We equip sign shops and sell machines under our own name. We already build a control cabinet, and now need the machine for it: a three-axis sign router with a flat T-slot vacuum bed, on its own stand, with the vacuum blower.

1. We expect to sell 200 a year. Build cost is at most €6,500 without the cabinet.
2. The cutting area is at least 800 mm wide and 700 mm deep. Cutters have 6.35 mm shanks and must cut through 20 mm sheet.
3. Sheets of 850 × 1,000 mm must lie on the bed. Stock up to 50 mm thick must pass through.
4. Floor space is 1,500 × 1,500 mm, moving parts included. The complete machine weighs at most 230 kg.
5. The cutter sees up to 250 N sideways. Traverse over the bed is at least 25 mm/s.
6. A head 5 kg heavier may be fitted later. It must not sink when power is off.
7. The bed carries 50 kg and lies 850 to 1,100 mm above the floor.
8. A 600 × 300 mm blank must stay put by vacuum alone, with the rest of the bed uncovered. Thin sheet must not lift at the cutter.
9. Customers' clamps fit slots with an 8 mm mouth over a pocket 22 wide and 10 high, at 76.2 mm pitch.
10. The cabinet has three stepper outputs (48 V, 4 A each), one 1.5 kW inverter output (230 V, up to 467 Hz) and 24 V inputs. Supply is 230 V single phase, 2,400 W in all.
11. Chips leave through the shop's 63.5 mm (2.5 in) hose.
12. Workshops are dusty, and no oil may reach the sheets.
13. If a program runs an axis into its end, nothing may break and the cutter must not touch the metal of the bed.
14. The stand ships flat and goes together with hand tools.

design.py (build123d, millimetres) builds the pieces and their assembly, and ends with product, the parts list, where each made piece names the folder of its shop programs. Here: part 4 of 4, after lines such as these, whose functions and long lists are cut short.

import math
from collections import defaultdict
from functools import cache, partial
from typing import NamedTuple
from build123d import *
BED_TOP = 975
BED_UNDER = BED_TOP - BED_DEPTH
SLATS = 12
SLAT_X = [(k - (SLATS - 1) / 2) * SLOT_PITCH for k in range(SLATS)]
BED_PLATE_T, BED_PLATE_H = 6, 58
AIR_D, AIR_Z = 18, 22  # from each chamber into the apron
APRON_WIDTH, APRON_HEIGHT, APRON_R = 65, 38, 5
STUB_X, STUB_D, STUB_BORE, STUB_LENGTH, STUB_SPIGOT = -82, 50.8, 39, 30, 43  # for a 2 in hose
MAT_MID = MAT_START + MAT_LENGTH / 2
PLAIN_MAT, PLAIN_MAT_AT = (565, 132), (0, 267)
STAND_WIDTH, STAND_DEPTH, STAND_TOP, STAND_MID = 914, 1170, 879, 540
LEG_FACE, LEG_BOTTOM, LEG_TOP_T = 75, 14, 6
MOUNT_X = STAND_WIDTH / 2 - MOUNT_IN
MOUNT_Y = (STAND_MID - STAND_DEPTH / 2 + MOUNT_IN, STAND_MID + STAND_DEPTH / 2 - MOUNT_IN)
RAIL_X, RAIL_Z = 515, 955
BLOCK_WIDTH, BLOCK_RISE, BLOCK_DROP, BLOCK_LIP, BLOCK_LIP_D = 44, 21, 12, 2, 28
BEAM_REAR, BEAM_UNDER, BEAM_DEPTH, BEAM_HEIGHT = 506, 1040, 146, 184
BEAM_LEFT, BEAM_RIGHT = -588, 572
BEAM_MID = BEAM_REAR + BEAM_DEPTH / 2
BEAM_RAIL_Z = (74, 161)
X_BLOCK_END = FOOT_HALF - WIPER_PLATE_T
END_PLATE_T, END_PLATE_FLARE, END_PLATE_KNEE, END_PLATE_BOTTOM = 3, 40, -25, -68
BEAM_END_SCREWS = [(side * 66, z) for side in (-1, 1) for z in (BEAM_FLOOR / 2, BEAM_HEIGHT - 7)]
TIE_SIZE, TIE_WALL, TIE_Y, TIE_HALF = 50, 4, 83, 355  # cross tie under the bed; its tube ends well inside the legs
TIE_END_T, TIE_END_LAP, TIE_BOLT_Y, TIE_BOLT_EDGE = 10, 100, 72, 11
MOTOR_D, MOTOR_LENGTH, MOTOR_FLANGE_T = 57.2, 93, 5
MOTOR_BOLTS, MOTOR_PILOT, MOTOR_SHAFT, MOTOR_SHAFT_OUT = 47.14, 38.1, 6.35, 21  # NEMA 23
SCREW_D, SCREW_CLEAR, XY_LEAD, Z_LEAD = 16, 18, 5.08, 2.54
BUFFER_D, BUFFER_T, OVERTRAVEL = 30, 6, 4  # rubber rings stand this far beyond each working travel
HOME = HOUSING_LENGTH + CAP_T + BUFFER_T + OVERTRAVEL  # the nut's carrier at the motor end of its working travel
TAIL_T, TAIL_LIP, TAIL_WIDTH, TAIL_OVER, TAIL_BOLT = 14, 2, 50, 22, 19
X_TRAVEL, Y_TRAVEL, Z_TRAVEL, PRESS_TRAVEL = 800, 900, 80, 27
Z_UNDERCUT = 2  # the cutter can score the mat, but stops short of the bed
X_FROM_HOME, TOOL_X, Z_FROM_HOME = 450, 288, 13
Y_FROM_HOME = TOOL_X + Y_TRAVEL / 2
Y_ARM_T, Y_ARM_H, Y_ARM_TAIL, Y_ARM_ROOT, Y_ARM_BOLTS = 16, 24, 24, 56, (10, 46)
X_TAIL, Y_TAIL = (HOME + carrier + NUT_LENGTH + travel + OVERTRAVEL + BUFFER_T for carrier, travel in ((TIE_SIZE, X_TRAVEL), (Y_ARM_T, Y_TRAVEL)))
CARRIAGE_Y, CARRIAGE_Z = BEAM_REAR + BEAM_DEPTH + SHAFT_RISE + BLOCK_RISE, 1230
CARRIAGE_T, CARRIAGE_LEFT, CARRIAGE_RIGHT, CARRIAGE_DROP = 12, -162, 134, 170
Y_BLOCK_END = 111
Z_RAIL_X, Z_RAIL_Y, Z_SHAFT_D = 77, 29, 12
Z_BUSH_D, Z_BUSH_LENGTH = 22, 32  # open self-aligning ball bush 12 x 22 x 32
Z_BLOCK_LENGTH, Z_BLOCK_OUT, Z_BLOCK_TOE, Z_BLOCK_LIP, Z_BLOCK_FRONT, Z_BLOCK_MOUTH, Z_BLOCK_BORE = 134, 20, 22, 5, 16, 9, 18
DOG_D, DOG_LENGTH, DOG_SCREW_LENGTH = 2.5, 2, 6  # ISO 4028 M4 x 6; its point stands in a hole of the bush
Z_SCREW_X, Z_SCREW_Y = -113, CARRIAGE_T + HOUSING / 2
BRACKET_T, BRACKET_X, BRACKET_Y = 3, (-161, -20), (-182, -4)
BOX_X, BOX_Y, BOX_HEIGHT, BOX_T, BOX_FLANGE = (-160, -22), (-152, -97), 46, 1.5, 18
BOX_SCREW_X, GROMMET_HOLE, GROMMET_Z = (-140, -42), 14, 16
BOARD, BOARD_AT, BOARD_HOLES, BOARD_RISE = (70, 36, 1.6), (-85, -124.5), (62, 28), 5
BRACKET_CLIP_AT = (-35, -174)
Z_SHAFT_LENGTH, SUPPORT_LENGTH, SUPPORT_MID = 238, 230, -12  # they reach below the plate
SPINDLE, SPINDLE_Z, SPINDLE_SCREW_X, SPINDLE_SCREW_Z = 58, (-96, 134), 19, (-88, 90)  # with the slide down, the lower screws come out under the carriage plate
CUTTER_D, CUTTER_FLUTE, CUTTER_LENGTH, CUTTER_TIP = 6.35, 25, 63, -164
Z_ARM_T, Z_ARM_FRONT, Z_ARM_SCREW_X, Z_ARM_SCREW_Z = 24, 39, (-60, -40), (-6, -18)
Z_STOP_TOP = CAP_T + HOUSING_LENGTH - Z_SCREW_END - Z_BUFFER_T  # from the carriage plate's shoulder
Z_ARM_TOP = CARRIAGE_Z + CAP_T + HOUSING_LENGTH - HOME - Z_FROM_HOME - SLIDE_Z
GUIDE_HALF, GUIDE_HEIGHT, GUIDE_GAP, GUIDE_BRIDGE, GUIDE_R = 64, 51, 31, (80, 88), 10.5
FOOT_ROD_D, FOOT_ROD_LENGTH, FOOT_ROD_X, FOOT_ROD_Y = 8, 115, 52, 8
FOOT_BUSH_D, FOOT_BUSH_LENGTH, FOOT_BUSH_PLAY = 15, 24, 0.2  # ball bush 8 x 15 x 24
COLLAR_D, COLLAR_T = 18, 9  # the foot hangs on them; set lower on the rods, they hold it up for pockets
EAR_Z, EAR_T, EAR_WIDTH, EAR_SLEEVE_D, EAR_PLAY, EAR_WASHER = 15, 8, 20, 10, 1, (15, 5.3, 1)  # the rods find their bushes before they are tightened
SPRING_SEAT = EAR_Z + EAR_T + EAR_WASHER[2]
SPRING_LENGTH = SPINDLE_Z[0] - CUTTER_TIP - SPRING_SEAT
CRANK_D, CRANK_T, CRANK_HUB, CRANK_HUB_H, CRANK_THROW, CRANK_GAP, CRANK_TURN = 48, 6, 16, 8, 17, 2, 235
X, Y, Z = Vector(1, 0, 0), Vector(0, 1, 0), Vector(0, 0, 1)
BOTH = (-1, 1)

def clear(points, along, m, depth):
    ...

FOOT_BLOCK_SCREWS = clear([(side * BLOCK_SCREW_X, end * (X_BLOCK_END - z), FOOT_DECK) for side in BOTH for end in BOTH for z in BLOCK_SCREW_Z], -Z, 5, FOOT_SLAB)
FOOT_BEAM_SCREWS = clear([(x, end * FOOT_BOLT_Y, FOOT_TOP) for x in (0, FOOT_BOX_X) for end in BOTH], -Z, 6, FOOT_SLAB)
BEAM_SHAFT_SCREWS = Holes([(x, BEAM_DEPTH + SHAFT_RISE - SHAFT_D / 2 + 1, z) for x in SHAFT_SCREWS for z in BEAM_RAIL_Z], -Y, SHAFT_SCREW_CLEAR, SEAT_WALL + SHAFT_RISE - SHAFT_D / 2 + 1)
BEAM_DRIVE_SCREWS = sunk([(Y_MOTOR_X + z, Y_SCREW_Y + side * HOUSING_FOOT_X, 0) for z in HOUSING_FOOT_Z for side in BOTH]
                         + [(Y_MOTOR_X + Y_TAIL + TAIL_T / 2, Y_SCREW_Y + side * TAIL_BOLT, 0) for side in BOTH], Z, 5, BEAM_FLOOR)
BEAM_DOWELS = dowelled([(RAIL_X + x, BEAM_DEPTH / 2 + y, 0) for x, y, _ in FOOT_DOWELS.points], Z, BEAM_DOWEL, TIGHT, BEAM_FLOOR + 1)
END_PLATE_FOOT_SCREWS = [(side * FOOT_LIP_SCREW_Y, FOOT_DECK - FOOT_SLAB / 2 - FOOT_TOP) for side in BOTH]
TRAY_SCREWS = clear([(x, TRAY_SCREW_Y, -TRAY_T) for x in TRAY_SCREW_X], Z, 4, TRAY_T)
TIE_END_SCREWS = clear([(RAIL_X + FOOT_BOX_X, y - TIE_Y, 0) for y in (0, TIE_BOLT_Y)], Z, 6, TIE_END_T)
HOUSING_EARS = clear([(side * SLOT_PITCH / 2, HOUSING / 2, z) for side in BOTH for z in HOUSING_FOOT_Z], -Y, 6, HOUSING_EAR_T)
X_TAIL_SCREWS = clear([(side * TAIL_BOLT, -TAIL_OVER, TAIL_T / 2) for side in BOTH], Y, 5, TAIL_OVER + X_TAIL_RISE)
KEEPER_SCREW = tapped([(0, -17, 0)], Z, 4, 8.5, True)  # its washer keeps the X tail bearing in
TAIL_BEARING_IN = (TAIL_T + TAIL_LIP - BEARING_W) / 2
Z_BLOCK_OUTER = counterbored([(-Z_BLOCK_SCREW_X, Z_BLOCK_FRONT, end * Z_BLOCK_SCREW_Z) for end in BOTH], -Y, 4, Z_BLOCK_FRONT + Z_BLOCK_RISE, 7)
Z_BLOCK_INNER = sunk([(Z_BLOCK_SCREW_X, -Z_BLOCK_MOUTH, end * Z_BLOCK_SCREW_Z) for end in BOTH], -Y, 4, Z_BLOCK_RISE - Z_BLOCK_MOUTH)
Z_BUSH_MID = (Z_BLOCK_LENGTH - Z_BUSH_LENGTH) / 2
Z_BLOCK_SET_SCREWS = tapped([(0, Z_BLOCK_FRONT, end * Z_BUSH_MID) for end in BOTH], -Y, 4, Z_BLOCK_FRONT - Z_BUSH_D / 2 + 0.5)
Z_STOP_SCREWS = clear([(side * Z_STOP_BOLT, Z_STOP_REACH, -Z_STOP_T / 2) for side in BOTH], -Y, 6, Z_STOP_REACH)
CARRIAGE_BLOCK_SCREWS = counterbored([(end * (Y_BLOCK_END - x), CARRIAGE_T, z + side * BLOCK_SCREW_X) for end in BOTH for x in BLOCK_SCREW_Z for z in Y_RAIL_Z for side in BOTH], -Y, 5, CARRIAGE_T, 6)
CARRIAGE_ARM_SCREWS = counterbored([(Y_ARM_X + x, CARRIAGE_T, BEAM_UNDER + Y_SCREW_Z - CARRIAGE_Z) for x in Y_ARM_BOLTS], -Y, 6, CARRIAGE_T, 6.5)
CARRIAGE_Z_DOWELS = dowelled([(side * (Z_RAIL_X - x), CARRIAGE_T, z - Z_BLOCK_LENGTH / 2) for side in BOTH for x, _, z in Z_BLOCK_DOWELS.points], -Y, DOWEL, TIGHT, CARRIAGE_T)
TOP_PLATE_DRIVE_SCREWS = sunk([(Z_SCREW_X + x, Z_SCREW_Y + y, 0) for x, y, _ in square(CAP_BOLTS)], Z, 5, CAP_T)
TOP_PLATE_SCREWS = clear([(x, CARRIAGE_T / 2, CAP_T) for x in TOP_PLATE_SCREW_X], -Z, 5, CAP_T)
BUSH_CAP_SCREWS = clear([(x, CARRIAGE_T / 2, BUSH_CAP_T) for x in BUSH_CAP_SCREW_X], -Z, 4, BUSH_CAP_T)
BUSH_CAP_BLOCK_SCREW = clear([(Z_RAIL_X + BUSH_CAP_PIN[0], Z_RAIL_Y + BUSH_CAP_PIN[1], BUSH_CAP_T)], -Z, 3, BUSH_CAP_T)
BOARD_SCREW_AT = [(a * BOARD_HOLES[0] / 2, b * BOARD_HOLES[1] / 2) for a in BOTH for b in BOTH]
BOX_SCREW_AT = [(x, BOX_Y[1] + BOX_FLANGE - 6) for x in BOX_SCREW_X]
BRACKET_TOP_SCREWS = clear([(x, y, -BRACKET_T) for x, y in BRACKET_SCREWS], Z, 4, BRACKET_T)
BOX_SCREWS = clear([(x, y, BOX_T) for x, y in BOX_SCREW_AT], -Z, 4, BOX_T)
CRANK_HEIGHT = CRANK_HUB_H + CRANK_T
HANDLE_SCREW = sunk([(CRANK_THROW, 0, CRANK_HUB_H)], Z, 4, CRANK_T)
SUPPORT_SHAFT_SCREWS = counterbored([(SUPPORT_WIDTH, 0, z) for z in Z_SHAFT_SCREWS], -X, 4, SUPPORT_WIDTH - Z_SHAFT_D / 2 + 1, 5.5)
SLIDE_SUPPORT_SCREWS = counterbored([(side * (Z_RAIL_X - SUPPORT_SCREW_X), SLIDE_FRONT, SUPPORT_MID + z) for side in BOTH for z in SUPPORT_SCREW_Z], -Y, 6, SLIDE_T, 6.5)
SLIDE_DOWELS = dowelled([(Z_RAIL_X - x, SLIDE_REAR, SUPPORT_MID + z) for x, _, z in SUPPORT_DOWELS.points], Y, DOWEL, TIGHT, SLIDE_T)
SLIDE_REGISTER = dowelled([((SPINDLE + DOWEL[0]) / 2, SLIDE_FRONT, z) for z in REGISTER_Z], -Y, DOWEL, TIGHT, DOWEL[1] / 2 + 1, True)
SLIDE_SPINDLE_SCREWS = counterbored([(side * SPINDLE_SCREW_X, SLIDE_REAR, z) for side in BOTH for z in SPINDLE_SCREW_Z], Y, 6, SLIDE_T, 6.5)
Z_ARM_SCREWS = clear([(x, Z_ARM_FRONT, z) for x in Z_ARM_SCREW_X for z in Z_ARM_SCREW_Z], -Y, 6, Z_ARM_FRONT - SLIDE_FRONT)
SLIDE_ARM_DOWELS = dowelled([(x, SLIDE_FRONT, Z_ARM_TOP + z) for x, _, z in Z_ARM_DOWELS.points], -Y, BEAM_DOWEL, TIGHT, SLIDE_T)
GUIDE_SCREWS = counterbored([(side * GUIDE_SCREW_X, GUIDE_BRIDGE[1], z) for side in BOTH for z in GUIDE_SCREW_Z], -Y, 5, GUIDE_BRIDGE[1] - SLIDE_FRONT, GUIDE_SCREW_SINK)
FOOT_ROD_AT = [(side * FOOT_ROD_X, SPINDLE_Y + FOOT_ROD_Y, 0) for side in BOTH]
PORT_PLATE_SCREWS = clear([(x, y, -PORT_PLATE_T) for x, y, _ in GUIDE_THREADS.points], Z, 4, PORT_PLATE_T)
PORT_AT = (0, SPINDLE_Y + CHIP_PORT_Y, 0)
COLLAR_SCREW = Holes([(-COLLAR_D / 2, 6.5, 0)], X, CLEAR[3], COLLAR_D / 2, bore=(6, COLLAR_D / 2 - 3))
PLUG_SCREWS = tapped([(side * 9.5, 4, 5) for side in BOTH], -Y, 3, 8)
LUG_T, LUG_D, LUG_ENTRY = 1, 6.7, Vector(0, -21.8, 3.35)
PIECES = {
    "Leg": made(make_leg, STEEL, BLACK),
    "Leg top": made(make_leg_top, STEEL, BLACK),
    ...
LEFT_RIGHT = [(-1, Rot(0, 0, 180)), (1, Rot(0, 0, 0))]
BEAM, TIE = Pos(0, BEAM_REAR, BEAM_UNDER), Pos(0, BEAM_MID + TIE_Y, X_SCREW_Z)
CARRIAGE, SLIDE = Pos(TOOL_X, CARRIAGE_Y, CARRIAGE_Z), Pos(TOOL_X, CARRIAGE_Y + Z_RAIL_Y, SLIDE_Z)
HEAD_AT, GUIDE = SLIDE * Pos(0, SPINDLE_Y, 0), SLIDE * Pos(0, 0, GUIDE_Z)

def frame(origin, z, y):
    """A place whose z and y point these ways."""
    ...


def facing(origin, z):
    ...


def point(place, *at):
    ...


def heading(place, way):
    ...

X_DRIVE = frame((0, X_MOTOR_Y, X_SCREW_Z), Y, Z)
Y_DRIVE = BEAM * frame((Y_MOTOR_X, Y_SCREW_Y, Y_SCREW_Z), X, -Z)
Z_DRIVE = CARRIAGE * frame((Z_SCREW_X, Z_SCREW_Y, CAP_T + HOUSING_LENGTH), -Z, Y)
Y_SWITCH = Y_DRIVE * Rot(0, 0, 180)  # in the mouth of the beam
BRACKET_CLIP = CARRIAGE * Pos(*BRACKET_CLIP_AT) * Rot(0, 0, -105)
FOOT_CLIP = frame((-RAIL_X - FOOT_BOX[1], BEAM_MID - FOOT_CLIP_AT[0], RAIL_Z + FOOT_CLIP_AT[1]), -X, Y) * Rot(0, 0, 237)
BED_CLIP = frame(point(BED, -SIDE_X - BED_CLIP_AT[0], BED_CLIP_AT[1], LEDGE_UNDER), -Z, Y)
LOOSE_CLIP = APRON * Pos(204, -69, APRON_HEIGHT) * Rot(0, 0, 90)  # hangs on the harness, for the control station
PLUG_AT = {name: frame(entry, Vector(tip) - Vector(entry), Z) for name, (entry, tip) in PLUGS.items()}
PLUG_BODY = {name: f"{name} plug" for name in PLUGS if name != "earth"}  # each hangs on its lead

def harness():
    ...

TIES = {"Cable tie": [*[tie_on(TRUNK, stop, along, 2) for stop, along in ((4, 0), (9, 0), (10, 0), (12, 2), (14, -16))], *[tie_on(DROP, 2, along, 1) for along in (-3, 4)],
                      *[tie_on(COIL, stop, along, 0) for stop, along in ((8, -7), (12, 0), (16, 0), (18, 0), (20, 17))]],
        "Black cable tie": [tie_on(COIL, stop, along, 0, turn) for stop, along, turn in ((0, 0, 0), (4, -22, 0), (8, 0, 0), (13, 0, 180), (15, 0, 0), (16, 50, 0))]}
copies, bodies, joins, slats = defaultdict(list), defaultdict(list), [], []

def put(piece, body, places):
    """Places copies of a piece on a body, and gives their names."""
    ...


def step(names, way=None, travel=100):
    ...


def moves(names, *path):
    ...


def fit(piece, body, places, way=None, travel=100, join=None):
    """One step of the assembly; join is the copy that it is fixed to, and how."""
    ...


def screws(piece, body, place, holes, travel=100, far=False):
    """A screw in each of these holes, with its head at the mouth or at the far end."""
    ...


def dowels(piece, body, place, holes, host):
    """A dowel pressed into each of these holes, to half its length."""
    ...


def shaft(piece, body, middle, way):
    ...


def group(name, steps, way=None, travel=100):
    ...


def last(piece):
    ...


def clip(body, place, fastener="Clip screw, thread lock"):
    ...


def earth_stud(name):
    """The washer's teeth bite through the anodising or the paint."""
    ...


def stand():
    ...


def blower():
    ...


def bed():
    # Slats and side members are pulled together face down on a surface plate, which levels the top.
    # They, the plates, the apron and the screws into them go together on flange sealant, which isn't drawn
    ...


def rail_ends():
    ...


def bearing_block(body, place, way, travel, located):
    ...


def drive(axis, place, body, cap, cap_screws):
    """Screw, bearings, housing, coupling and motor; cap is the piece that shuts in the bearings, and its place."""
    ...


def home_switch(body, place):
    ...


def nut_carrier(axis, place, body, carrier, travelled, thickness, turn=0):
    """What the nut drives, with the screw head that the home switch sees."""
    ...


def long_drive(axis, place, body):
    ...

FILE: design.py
def x_drive():
    end, top = X_DRIVE * Pos(0, 0, X_TAIL), TIE * Pos(0, 0, TIE_SIZE / 2)
    bearing, keeper = end * Pos(0, 0, TAIL_BEARING_IN), end * Pos(0, 0, TAIL_T) * Pos(*KEEPER_SCREW.points[0])
    left, right = top * Rot(0, 180, 0), top * Pos(0, 0, -TIE_END_T)
    tie = [fit("Cross tie", "gantry", TIE), fit("Tie end", "gantry", [left, right], -Y, join=("Cross tie-1", "weld"))]
    steps = [*long_drive("X", X_DRIVE, "frame"), *nut_carrier("X", X_DRIVE, "gantry", tie, X_FROM_HOME, TIE_SIZE), fit("Screw buffer", "frame", end * Pos(0, 0, -BUFFER_T), Y),
             fit("X tail block", "frame", end * Pos(0, 0, TAIL_T) * Rot(0, 180, 0), Y, join=(last("Screw buffer"), "glue")),
             step(put("Tail inner ring", "X screw", bearing) + put("Tail outer ring", "frame", bearing), Y),
             fit("Keeper washer", "frame", keeper, Y), fit("Clip screw, thread lock", "frame", keeper * Pos(0, 0, 1), Y)]
    joins.append([last("Tail inner ring"), "X lead screw-1", "press"])  # the journal is k5, drawn at its nominal size
    return [*group("X drive", steps, -Z, 150), screws("Cap screw M6x20", "frame", X_DRIVE, HOUSING_EARS, far=True), *home_switch("frame", X_DRIVE),
            screws("Cap screw M5x50", "frame", end, X_TAIL_SCREWS), screws("Tie screw, thread lock", "gantry", left, TIE_END_SCREWS, far=True),
            screws("Tie screw, thread lock", "gantry", right, TIE_END_SCREWS)]


def y_drive():
    end = Y_DRIVE * Pos(0, 0, Y_TAIL)
    arm = [fit("Y nut arm", "carriage", Y_DRIVE * Pos(0, 0, HOME + Y_FROM_HOME) * Rot(90, 0, 0))]
    unit = [*long_drive("Y", Y_DRIVE, "gantry"), *nut_carrier("Y", Y_SWITCH, "carriage", arm, Y_FROM_HOME, Y_ARM_T)]
    tail = [fit("Y tail block", "gantry", end * Pos(0, 0, TAIL_T) * Rot(0, 180, 0)), fit("Tail bush", "gantry", end * Pos(0, 0, TAIL_LIP), X, join=("Y tail block-1", "press")),
            fit("Screw buffer", "gantry", end * Pos(0, 0, -BUFFER_T), -X, join=("Y tail block-1", "glue"))]
    return [*group("Y tail", tail, X), *group("Y drive", unit, -X, 1250), screws("Countersunk screw M5x20", "gantry", BEAM, BEAM_DRIVE_SCREWS), *home_switch("gantry", Y_SWITCH)]


def gantry():
    """Its blocks are run onto the rails first, and it is lowered onto them."""
    rails, feet = [BEAM_UNDER + z for z in BEAM_RAIL_Z], [Pos(side * RAIL_X, BEAM_MID, RAIL_Z) * turn for side, turn in LEFT_RIGHT]
    blocks = [s for foot in feet for end in BOTH for s in bearing_block("gantry", foot * frame((0, end * X_BLOCK_END, 0), -end * Y, Z), heading(foot, end * Y), 700, foot is feet[1])]
    steps = [fit("Beam", "gantry", BEAM), dowels("Beam dowel", "gantry", BEAM, BEAM_DOWELS, "Beam"),
             shaft("Shaft", "gantry", [frame((0, CARRIAGE_Y - BLOCK_RISE, z), X, Y) for z in rails], Y), screws("Cap screw M5x25", "gantry", BEAM, BEAM_SHAFT_SCREWS, 200, far=True), *y_drive()]
    for end in BOTH:
        for z in rails:
            steps += bearing_block("carriage", frame((TOOL_X + end * Y_BLOCK_END, CARRIAGE_Y - BLOCK_RISE, z), -end * X, Y), end * X, 900, z == rails[1])
    plate = [fit("Carriage plate", "carriage", CARRIAGE), dowels("Dowel", "carriage", CARRIAGE, CARRIAGE_Z_DOWELS, "Carriage plate")]
    steps += [*group("carriage plate", plate, Y), screws("Flange screw, thread lock", "carriage", CARRIAGE, CARRIAGE_BLOCK_SCREWS),
              screws("Arm screw, thread lock", "carriage", CARRIAGE, CARRIAGE_ARM_SCREWS)]
    for foot in feet:
        steps += [fit("Gantry foot", "gantry", foot, -Z), screws("Cap screw M6x20", "gantry", foot, FOOT_BEAM_SCREWS, 150, far=True)]
    return [*blocks, *group("gantry", steps, Z, 200), *[screws("Button screw M5x20", "gantry", foot, FOOT_BLOCK_SCREWS) for foot in feet]]


def z_blocks():
    steps = []
    for side in BOTH:
        place = CARRIAGE * frame((side * Z_RAIL_X, Z_RAIL_Y, -Z_BLOCK_LENGTH / 2), -side * Z, Y)
        block = [fit("Z block", "carriage", place),
                 *[fit("Z ball bush", "carriage", place * Pos(0, 0, end * Z_BUSH_MID - Z_BUSH_LENGTH / 2) * Rot(0, 0, 90), heading(place, end * Z)) for end in BOTH],
                 screws("Dog screw, thread lock", "carriage", place * Pos(0, Z_BUSH_D / 2 + DOG_SCREW_LENGTH - DOG_LENGTH - Z_BLOCK_FRONT, 0), Z_BLOCK_SET_SCREWS)]
        steps += [*group(last("Z block"), block, Y), screws("Cap screw M4x35", "carriage", place, Z_BLOCK_OUTER), screws("Flush screw, thread lock", "carriage", place, Z_BLOCK_INNER)]
    return [*steps, fit("Bush cap", "carriage", CARRIAGE, Z), screws("Black screw M4x10", "carriage", CARRIAGE, BUSH_CAP_SCREWS),
            screws("Button screw M3x8", "carriage", CARRIAGE, BUSH_CAP_BLOCK_SCREW)]


def z_stop():
    place = CARRIAGE * Pos(Z_SCREW_X, CARRIAGE_T, Z_STOP_TOP)
    stop = [fit("Z stop block", "carriage", place), fit("Z buffer", "carriage", CARRIAGE * Pos(Z_SCREW_X, Z_SCREW_Y, Z_STOP_TOP), Z, join=("Z stop block-1", "glue"))]
    return [*group("Z stop", stop, Y), screws("Cap screw M6x55", "carriage", place, Z_STOP_SCREWS)]


def slide():
    steps = [fit("Slide plate", "slide", SLIDE), *[dowels("Dowel", "slide", SLIDE, holes, "Slide plate") for holes in (SLIDE_DOWELS, SLIDE_REGISTER)]]
    for side in BOTH:
        place = SLIDE * frame((side * Z_RAIL_X, 0, SUPPORT_MID), -side * Z, Y)
        rail = [fit("Z support", "slide", place), shaft("Z shaft", "slide", [place], side * X), screws("Cap screw M4x20", "slide", place, SUPPORT_SHAFT_SCREWS)]
        steps += group(last("Z support"), rail, -Y)
    spindle = put("Spindle motor", "slide", HEAD_AT) + put("Spindle gland", "slide", HEAD_AT * Pos(0, 0, SPINDLE_Z[1])) + put("Spindle shaft", "spindle", HEAD_AT)
    return [*steps, screws("Slide screw, thread lock", "slide", SLIDE, SLIDE_SUPPORT_SCREWS), step(spindle, Y), screws("Slide screw, thread lock", "slide", SLIDE, SLIDE_SPINDLE_SCREWS),
            fit("Collet", "spindle", HEAD_AT, -Z), fit("Collet nut", "spindle", HEAD_AT, -Z)]


def pressure_foot():
    """Foot and guide go on as one unit. The cutter goes in last, as it does in use."""
    body, cup, washer = "pressure foot", HEAD_AT * Pos(0, 0, CUTTER_TIP), EAR_WASHER[2]

    def at_ears(z, way=Z):
        return [cup * facing((side * FOOT_ROD_X, FOOT_ROD_Y, z), way) for side in BOTH]

    foot = [fit("Pressure foot", body, cup), fit("Ear sleeve", body, at_ears(EAR_Z), Z), fit("Ear washer", body, at_ears(EAR_Z + EAR_T), Z), fit("Foot rod", body, at_ears(SPRING_SEAT), Z),
            fit("Ear washer", body, at_ears(EAR_Z - washer), -Z), fit("Rod screw, thread lock", body, at_ears(EAR_Z - washer, -Z), -Z), fit("Foot spring", "slide", at_ears(SPRING_SEAT), Z, 150)]
    port = [fit("Port plate", "slide", GUIDE), fit("Chip port", "slide", GUIDE * Pos(*PORT_AT), Z, join=("Port plate-1", "weld"))]
    steps = [fit("Foot guide", "slide", GUIDE), *[fit("Foot ball bush", "slide", [GUIDE * Pos(x, y, z) for x, y, _ in FOOT_ROD_AT], -Z) for z in (FOOT_BUSH_LENGTH, 0)],
             *group("chip port", port, -Z), screws("Sheet screw, thread lock", "slide", GUIDE, PORT_PLATE_SCREWS), *group("foot", foot, -Z, 150)]
    for side, (x, y, _) in zip(BOTH, FOOT_ROD_AT):
        collar = GUIDE * frame((x, y, GUIDE_HEIGHT + COLLAR_T / 2), -side * Z, Y)
        steps += [fit("Collar", body, collar, Z, join=(foot[3]["put"][side > 0], "clamp")), screws("Cap screw M3x8", body, collar, COLLAR_SCREW)]
    joins.append(["Cutter-1", "Collet-1", "clamp"])
    return [*group("pressure foot", steps, Y, 500), screws("Cap screw M5x50", "slide", GUIDE, GUIDE_SCREWS, 500), moves(put("Cutter", "spindle", cup), -Z * (CUTTER_LENGTH + 2), Y * 500)]


def z_drive():
    arm, board = SLIDE * Pos(0, 0, Z_ARM_TOP), CARRIAGE * Pos(*BOARD_AT, BOARD_RISE)
    crank = Pos(point(Z_DRIVE, 0, 0, -MOTOR_LENGTH - CRANK_GAP)) * Rot(0, 0, CRANK_TURN)
    handwheel = [fit("Crank disc", "Z screw", crank), fit("Crank handle", "Z screw", crank * Pos(CRANK_THROW, 0, CRANK_HEIGHT), Z),
                 screws("Flush screw, thread lock", "Z screw", crank, HANDLE_SCREW)]
    box = [fit("Junction box", "carriage", CARRIAGE), fit("Grommet", "carriage", CARRIAGE * facing((BOX_X[0], sum(BOX_Y) / 2, GROMMET_Z), -X), -X)]
    bracket = [fit("Cable bracket", "carriage", CARRIAGE),
               fit("Standoff", "carriage", [board * Pos(x, y, -BOARD_RISE - BRACKET_T) for x, y in BOARD_SCREW_AT], -Z, join=("Cable bracket-1", "press")),
               fit("Stud", "carriage", [CARRIAGE * Pos(x, y, -BRACKET_T) for x, y in (*BOX_SCREW_AT, BRACKET_CLIP_AT)], -Z, join=("Cable bracket-1", "press")),
               fit("Switch board", "carriage", board, Z), fit("Button screw M3x8", "carriage", [board * Pos(x, y, BOARD[2]) for x, y in BOARD_SCREW_AT], Z),
               *group("junction box", box, Z), screws("Nyloc nut M4", "carriage", CARRIAGE, BOX_SCREWS), *clip("carriage", BRACKET_CLIP, "Nyloc nut M4")]
    steps = [*drive("Z", Z_DRIVE, "carriage", ("Top plate", CARRIAGE), TOP_PLATE_DRIVE_SCREWS), *nut_carrier("Z", Z_DRIVE, "slide", [fit("Z nut arm", "slide", arm)], Z_FROM_HOME, Z_ARM_T, 90),
             *home_switch("carriage", Z_DRIVE), *group("crank", handwheel, Z), fit("Set screw M3x4, thread lock", "Z screw", crank * facing((-MOTOR_SHAFT / 2 - 4, 0, CRANK_HUB_H / 2), -X), heading(crank, -X)),
             *group("cable bracket", bracket, -Y), screws("Sheet screw, thread lock", "carriage", CARRIAGE, BRACKET_TOP_SCREWS)]
    return [*group("Z drive", steps, Z, 400), screws("Cap screw M5x20", "carriage", CARRIAGE, TOP_PLATE_SCREWS, 250), dowels("Beam dowel", "slide", SLIDE, SLIDE_ARM_DOWELS, "Slide plate"),
            screws("Cap screw M6x30", "slide", arm, Z_ARM_SCREWS),
            *earth_stud("carriage")]


def covers():
    left, right = (frame((x, BEAM_MID, BEAM_UNDER), side * X, Z) for side, x in zip(BOTH, (BEAM_LEFT, BEAM_RIGHT)))
    on_beam, on_foot = (clear([(x, y, END_PLATE_T) for x, y in spots], -Z, 4, END_PLATE_T) for spots in (BEAM_END_SCREWS, END_PLATE_FOOT_SCREWS))
    return [fit("End plate", "gantry", right, X), screws("Plate screw, thread lock", "gantry", right, on_beam), screws("Plate screw, thread lock", "gantry", right, on_foot),
            fit("Plate spacer", "gantry", [left * facing((x, y, 0), -Z) for x, y in END_PLATE_FOOT_SCREWS], -X),
            fit("End plate", "gantry", left, -X), screws("Plate screw, thread lock", "gantry", left, on_beam), screws("Cap screw M4x30", "gantry", left, on_foot),
            *clip("gantry", FOOT_CLIP), *earth_stud("gantry")]


def loose_things():
    mats = [put("Edge mat" if k in (0, SLATS - 1) else "Mat strip", "frame", Pos(x, MAT_MID, BED_TOP) * Rot(0, 0, 180 * (k == 0)))[0] for k, x in enumerate(SLAT_X)]
    joins.extend([name, under, "rests"] for name, under in zip(mats, slats))
    joins.extend(["Plain mat-1", under, "rests"] for under in slats[3:-3])
    kinds = {"X": "X round plug", "Y": "Y round plug", "Z": "Z round plug", "switches": "Switch round plug"}
    round_plugs = [s for name, piece in kinds.items()
                   for s in group(piece, [fit(piece, PLUG_BODY[name], PLUG_AT[name]), screws("Button screw M3x8", PLUG_BODY[name], PLUG_AT[name], PLUG_SCREWS)], Z, 600)]
    plugs = put("Spindle plug", PLUG_BODY["spindle"], PLUG_AT["spindle"])
    plugs += put("Earth lug", "frame", PLUG_AT["earth"] * Rot(90, 0, 0) * Pos(-LUG_ENTRY))
    mains = put("Mains plug", PLUG_BODY["blower"], PLUG_AT["blower"]) + put("Mains plug face", PLUG_BODY["blower"], PLUG_AT["blower"] * Pos(0, 0, 46))
    return [moves(mats, Z * 5, Y * 900), fit("Plain mat", "frame", Pos(*PLAIN_MAT_AT, BED_TOP), Z, 600), *round_plugs, step(plugs, Z, 600), step(mains, Z, 600),
            fit("Cable clip", "frame", LOOSE_CLIP, Z, 600, join=("Apron-1", "rests")),
            {"put": [put(piece, body, place)[0] for piece, ties in TIES.items() for body, place in ties], "in_place": "tied"}]


def machine():
    return [*bed(), *gantry(), *rail_ends(), *x_drive(), *z_blocks(), *z_stop(), *group("slide", slide(), Z, 450), *z_drive(), *pressure_foot(), *covers(),
            fit("Cable tray", "gantry", BEAM, -Y, 600), screws("Sheet screw, thread lock", "gantry", BEAM, TRAY_SCREWS, 40), *clip("frame", BED_CLIP), *earth_stud("bed")]


def on_mounts(steps):
    """The machine is set down on four mounts, and screwed to the legs through them."""
    before, after = [], []
    for end, y, piece, screw in zip(BOTH, MOUNT_Y, ("Rear mount", "Front mount"), ("Cap screw M8x50", "Cap screw M8x40")):
        before.append(fit(piece, "frame", [Pos(side * MOUNT_X, y, STAND_TOP) for side in BOTH], Z))
        after += [moves(put(screw, "frame", facing((side * MOUNT_X, y, STAND_TOP - LEG_TOP_T), -Z)), -Z * 100, Vector(-side * 240, -end * 100, 0), end * Y * 300) for side in BOTH]
    return [*before, *group("machine", steps, Z, 300), *after]


if __name__ == "__main__":
    order = [*stand(), *blower(), *on_mounts(machine()), *loose_things()]
    assembly = Compound(children=[
        *copies["Leg"],  # Leg
        *copies["Leg top"],  # Leg top
        *copies["Leg foot"],  # Leg foot
        *copies["End rail"],  # End rail
        *copies["Side rail"],  # Side rail
        *copies["End brace"],  # End brace
        *copies["Side brace"],  # Side brace
        *copies["Shelf"],  # Shelf
        *copies["Rear mount"],  # Rear mount
        *copies["Front mount"],  # Front mount
        *copies["Slat"],  # Slat
        *copies["Centre slat"],  # Centre slat
        *copies["Side member"],  # Side member
        *copies["Rear plate"],  # Rear plate
        *copies["Front plate"],  # Front plate
        *copies["Front angle"],  # Front angle
        *copies["Apron"],  # Apron
        *copies["Apron cap"],  # Apron cap
        *copies["Hose stub"],  # Hose stub
        *copies["Mat strip"],  # Mat strip
        *copies["Edge mat"],  # Edge mat
        *copies["Plain mat"],  # Plain mat
        *copies["Stop disc"],  # Stop disc
        *copies["Bearing block"],  # Bearing block
        *copies["Wiper plate"],  # Wiper plate
        *copies["Gantry foot"],  # Gantry foot
        *copies["Beam"],  # Beam
        *copies["End plate"],  # End plate
        *copies["Cable tray"],  # Cable tray
        *copies["Cross tie"],  # Cross tie
        *copies["Tie end"],  # Tie end
        *copies["Motor housing"],  # Motor housing
        *copies["X motor housing"],  # X motor housing
        *copies["Bearing cap"],  # Bearing cap
        *copies["X tail block"],  # X tail block
        *copies["Y tail block"],  # Y tail block
        *copies["Y nut arm"],  # Y nut arm
        *copies["Carriage plate"],  # Carriage plate
        *copies["Top plate"],  # Top plate
        *copies["Bush cap"],  # Bush cap
        *copies["Z block"],  # Z block
        *copies["Cable bracket"],  # Cable bracket
        *copies["Junction box"],  # Junction box
        *copies["Switch board"],  # Switch board
        *copies["Crank disc"],  # Crank disc
        *copies["Crank handle"],  # Crank handle
        *copies["Z support"],  # Z support
        *copies["Slide plate"],  # Slide plate
        *copies["Z nut arm"],  # Z nut arm
        *copies["Foot guide"],  # Foot guide
        *copies["Port plate"],  # Port plate
        *copies["Chip port"],  # Chip port
        *copies["Pressure foot"],  # Pressure foot
        *copies["Foot spring"],  # Foot spring
        *copies["Z stop block"],  # Z stop block
        *copies["Shaft"],  # Shaft
        *copies["Z shaft"],  # Z shaft
        *copies["Foot rod"],  # Foot rod
        *copies["Stepper motor"],  # Stepper motor
        *copies["Motor cover"],  # Motor cover
        *copies["Motor shaft"],  # Motor shaft
        *copies["Z stepper motor"],  # Z stepper motor
        *copies["Z motor cover"],  # Z motor cover
        *copies["Z motor shaft"],  # Z motor shaft
        *copies["Coupling"],  # Coupling
        *copies["X lead screw"],  # X lead screw
        *copies["X lead nut"],  # X lead nut
        *copies["Y lead screw"],  # Y lead screw
        *copies["Y lead nut"],  # Y lead nut
        *copies["Z lead screw"],  # Z lead screw
        *copies["Z lead nut"],  # Z lead nut
        *copies["Thrust inner ring"],  # Thrust inner ring
        *copies["Thrust outer ring"],  # Thrust outer ring
        *copies["Tail inner ring"],  # Tail inner ring
        *copies["Tail outer ring"],  # Tail outer ring
        *copies["Tail bush"],  # Tail bush
        *copies["Home switch"],  # Home switch
        *copies["Ball bush"],  # Ball bush
        *copies["Z ball bush"],  # Z ball bush
        *copies["Foot ball bush"],  # Foot ball bush
        *copies["Rail buffer"],  # Rail buffer
        *copies["Screw buffer"],  # Screw buffer
        *copies["Z buffer"],  # Z buffer
        *copies["Wiper"],  # Wiper
        *copies["Collar"],  # Collar
        *copies["Ear sleeve"],  # Ear sleeve
        *copies["Ear washer"],  # Ear washer
        *copies["Dog screw, thread lock"],  # Dog screw, thread lock
        *copies["Relief valve"],  # Relief valve
        *copies["Spindle motor"],  # Spindle motor
        *copies["Spindle gland"],  # Spindle gland
        *copies["Spindle shaft"],  # Spindle shaft
        *copies["Collet"],  # Collet
        *copies["Collet nut"],  # Collet nut
        *copies["Cutter"],  # Cutter
        *copies["Blower"],  # Blower
        *copies["Blower fan"],  # Blower fan
        *copies["Blower base"],  # Blower base
        *copies["Blower flange"],  # Blower flange

        *copies["Blower outlet"],  # Blower outlet
        *copies["Hose"],  # Hose
        *copies["Hose cuff"],  # Hose cuff
        *copies["Hose clamp"],  # Hose clamp
        *copies["X round plug"],  # X round plug
        *copies["Y round plug"],  # Y round plug
        *copies["Z round plug"],  # Z round plug
        *copies["Switch round plug"],  # Switch round plug
        *copies["Spindle plug"],  # Spindle plug
        *copies["Mains plug"],  # Mains plug
        *copies["Mains plug face"],  # Mains plug face
        *copies["Earth lug"],  # Earth lug
        *copies["Cable clip"],  # Cable clip
        *copies["Grommet"],  # Grommet
        *copies["Toothed washer"],  # Toothed washer
        *copies["Keeper washer"],  # Keeper washer
        *copies["Shim"],  # Shim
        *copies["Cable tie"],  # Cable tie
        *copies["Black cable tie"],  # Black cable tie
        *copies["Blanking plug"],  # Blanking plug
        *copies["Levelling foot"],  # Levelling foot
        *copies["Brace spacer"],  # Brace spacer
        *copies["Plate spacer"],  # Plate spacer
        *copies["Tie rod"],  # Tie rod
        *copies["Dowel"],  # Dowel
        *copies["Beam dowel"],  # Beam dowel
        *copies["Standoff"],  # Standoff
        *copies["Stud"],  # Stud
        *copies["Washer M4"],  # Washer M4
        *copies["Nut M10"],  # Nut M10
        *copies["Nyloc nut M4"],  # Nyloc nut M4
        *copies["Nyloc nut M5"],  # Nyloc nut M5
        *copies["Nyloc nut M6"],  # Nyloc nut M6
        *copies["Nyloc nut M10x1"],  # Nyloc nut M10x1
        *copies["Bolt M6x16"],  # Bolt M6x16
        *copies["Bolt M6x20"],  # Bolt M6x20
        *copies["Plate screw, thread lock"],  # Plate screw, thread lock
        *copies["Nut screw, thread lock"],  # Nut screw, thread lock
        *copies["Flange screw, thread lock"],  # Flange screw, thread lock
        *copies["Tie screw, thread lock"],  # Tie screw, thread lock
        *copies["Arm screw, thread lock"],  # Arm screw, thread lock
        *copies["Flag screw, thread lock"],  # Flag screw, thread lock
        *copies["Rod screw, thread lock"],  # Rod screw, thread lock
        *copies["Slide screw, thread lock"],  # Slide screw, thread lock
        *copies["Clip screw, thread lock"],  # Clip screw, thread lock
        *copies["Sheet screw, thread lock"],  # Sheet screw, thread lock
        *copies["Flush screw, thread lock"],  # Flush screw, thread lock
        *copies["Disc screw, thread lock"],  # Disc screw, thread lock
        *copies["Black screw M4x10"],  # Black screw M4x10
        *copies["Cap screw M3x8"],  # Cap screw M3x8
        *copies["Cap screw M3x10"],  # Cap screw M3x10
        *copies["Cap screw M3x20"],  # Cap screw M3x20
        *copies["Cap screw M4x20"],  # Cap screw M4x20
        *copies["Cap screw M4x30"],  # Cap screw M4x30
        *copies["Cap screw M4x35"],  # Cap screw M4x35
        *copies["Cap screw M5x20"],  # Cap screw M5x20
        *copies["Cap screw M5x25"],  # Cap screw M5x25
        *copies["Cap screw M5x50"],  # Cap screw M5x50
        *copies["Cap screw M6x20"],  # Cap screw M6x20
        *copies["Cap screw M6x30"],  # Cap screw M6x30
        *copies["Cap screw M6x55"],  # Cap screw M6x55
        *copies["Cap screw M8x40"],  # Cap screw M8x40
        *copies["Cap screw M8x50"],  # Cap screw M8x50
        *copies["Button screw M3x8"],  # Button screw M3x8
        *copies["Button screw M4x8"],  # Button screw M4x8
        *copies["Button screw M5x20"],  # Button screw M5x20
        *copies["Countersunk screw M5x20"],  # Countersunk screw M5x20
        *copies["Countersunk screw M6x25"],  # Countersunk screw M6x25
        *copies["Set screw M3x4, thread lock"],  # Set screw M3x4, thread lock
        *copies["Set screw M4x6, thread lock"],  # Set screw M4x6, thread lock
    ])

    screw_axes = [("X", "frame", X_DRIVE, Y, XY_LEAD), ("Y", "gantry", Y_DRIVE, X, XY_LEAD), ("Z", "carriage", Z_DRIVE, Z, Z_LEAD)]
    x_range = [-X_FROM_HOME - OVERTRAVEL, X_TRAVEL - X_FROM_HOME + OVERTRAVEL]  # from stop to stop
    y_range = [-Y_FROM_HOME - OVERTRAVEL, Y_TRAVEL - Y_FROM_HOME + OVERTRAVEL]
    z_range = [Z_FROM_HOME - Z_TRAVEL - Z_UNDERCUT, Z_FROM_HOME + OVERTRAVEL]
    tool, ears = point(HEAD_AT, 0, 0, CUTTER_TIP), [point(HEAD_AT, side * FOOT_ROD_X, FOOT_ROD_Y, CUTTER_TIP + SPRING_SEAT) for side in BOTH]
    product = {
        "name": "Three-axis sign router on its stand, with vacuum blower",
        "yearly": 200,
        "pieces": {name: entry for name, (_, entry) in PIECES.items()},
        "bodies": bodies,
        "joins": joins,
        "joints": [
            {"name": "X", "type": "slide", "on": "frame", "moves": "gantry", "at": (RAIL_X, BEAM_MID, RAIL_Z), "axis": Y, "range": x_range},
            {"name": "Y", "type": "slide", "on": "gantry", "moves": "carriage", "at": (TOOL_X, CARRIAGE_Y - BLOCK_RISE, BEAM_UNDER + BEAM_RAIL_Z[1]), "axis": X, "range": y_range},
            {"name": "Z", "type": "slide", "on": "carriage", "moves": "slide", "at": point(SLIDE, Z_RAIL_X, 0, 0), "axis": Z, "range": z_range},
            {"name": "spindle", "type": "hinge", "on": "slide", "moves": "spindle", "at": HEAD_AT.position, "axis": -Z},
            {"name": "press", "type": "slide", "on": "slide", "moves": "pressure foot", "at": ears[0], "axis": Z, "range": [0, PRESS_TRAVEL]},
            *[{"name": f"{axis} screw", "type": "hinge", "on": body, "moves": f"{axis} screw", "at": place.position, "axis": way} for axis, body, place, way, _ in screw_axes],
            *[{"name": body, "type": "hinge", "on": "frame", "moves": body, "at": PLUG_AT[name].position, "axis": heading(PLUG_AT[name], Z), "slack": True} for name, body in PLUG_BODY.items()],
        ],
        "stops": [{"joint": "press", "at": 0, "between": ["Collar-1", "Foot guide-1"]}, {"joint": "press", "at": PRESS_TRAVEL, "between": ["Pressure foot-1", "Spindle motor-1"]},
                  {"joint": "X", "at": x_range[0], "between": ["Cross tie-1", "Screw buffer-3"]}, {"joint": "X", "at": x_range[1], "between": ["X lead nut-1", "Screw buffer-4"]},
                  {"joint": "Y", "at": y_range[0], "between": ["Y nut arm-1", "Screw buffer-1"]}, {"joint": "Y", "at": y_range[1], "between": ["Y lead nut-1", "Screw buffer-2"]},
                  {"joint": "Z", "at": z_range[1], "between": ["Z nut arm-1", "Screw buffer-5"]}, {"joint": "Z", "at": z_range[0], "between": ["Z lead nut-1", "Z buffer-1"]}],
        "couples": [{"follows": f"{axis} screw", "drive": axis, "ratio": -360 / lead, "between": [f"{axis} lead screw-1", f"{axis} lead nut-1"], "unit": True} for axis, *_, lead in screw_axes],
        "springs": [{"copy": f"Foot spring-{k + 1}", "from": ["slide", ear + Z * SPRING_LENGTH], "to": ["pressure foot", ear]} for k, ear in enumerate(ears)],
        "drives": [
            {"joint": "X", "by": ["Stepper motor-2", "Motor shaft-2"], "rated": 450, "peak": 700, "speed": 32},
            {"joint": "Y", "by": ["Stepper motor-1", "Motor shaft-1"], "rated": 450, "peak": 700, "speed": 32},
            {"joint": "Z", "by": ["Z stepper motor-1", "Z motor shaft-1"], "rated": 600, "peak": 900, "speed": 19},
            {"joint": "spindle", "by": ["Spindle motor-1", "Spindle shaft-1"], "rated": 0.34, "peak": 0.5, "speed": 28000 * 6},
        ],
        "tools": [{"on": "Cutter-1", "at": tool, "payload_kg": 5}],
        # The control station is a cabinet of its own; the leads end in its plugs. Its supplies, from 230 V mains, each behind its own fuse:
        #   48 V 6 A (fuse 6.3 A): three chopper drivers of 4 A, each to one stepper (2.8 A) by a grey lead of 4 x 1 mm2 and a round plug (13 A a pin).
        #   230 V 5 A, to 467 Hz (fuse 10 A): a 1.5 kW inverter, its current limit set so that it draws at most 0.65 kW, to the spindle by the black screened lead of 4 x 1.5 mm2, with its earth, and the metal plug.
        #   24 V 0.5 A (fuse 0.5 A): the three home switches, each to an input by a thin black lead, all in the fourth round plug; that of Z passes the switch board.
        #   Each of the four round plugs has a key position of its own, so none goes into another's socket.
        #   230 V 7 A (fuse 10 A): a relay's outlet, to the blower by its cord of 3 x 1.5 mm2, with its earth, and the mains plug.
        #   The station's stop button drops the contactor ahead of the 48 V supply and the inverter; the blower runs on.
        #   The braid earths carriage, gantry, bed and stand, each at a screw of its own.
        # The free loops are 810 (Y) and 1080 (X) long, for spans of 590 and 790 at most; their points stay with gantry and frame as the axes move
        "cables": harness(),
        "order": order,
        "show": [
            {"move": {"X": -250, "Y": -560, "spindle": 720}, "seconds": 1.5},
            {"move": {"Z": -66, "spindle": 1440}, "seconds": 0.7},
            {"move": {"X": 280, "spindle": 2520}, "seconds": 1.1, "steady": True},
            {"move": {"Y": 60, "spindle": 3600}, "seconds": 1.1, "steady": True},
            {"move": {"X": -150, "spindle": 4680}, "seconds": 0.9, "steady": True},
            {"move": {"Z": 0, "spindle": 5040}, "seconds": 0.5},
            {"move": {"X": 0, "Y": 0, "spindle": 5400}, "seconds": 0.7},
        ],
        "carries": [{"on": ["Centre slat-1", "Centre slat-2"], "newtons": 500}],
        "spec": {"grams": 198000,
                 "volts": 230, "watts": 2400, "loads": [{"on": "Spindle shaft-1", "newtons": 250, "way": Y, "at": tool}],
                 "flows": [{"of": "air", "bar": 0.16, "bore": 16,  # the vacuum, from the chamber of a slat through the apron to the hose stub
                            "in": (SLAT_X[5], 2 * BED_PLATE_T + AIR_D, BED_UNDER + AIR_Z), "out": (STUB_X, -APRON_WIDTH / 2, BED_UNDER - STUB_LENGTH + 5)}]},
    }
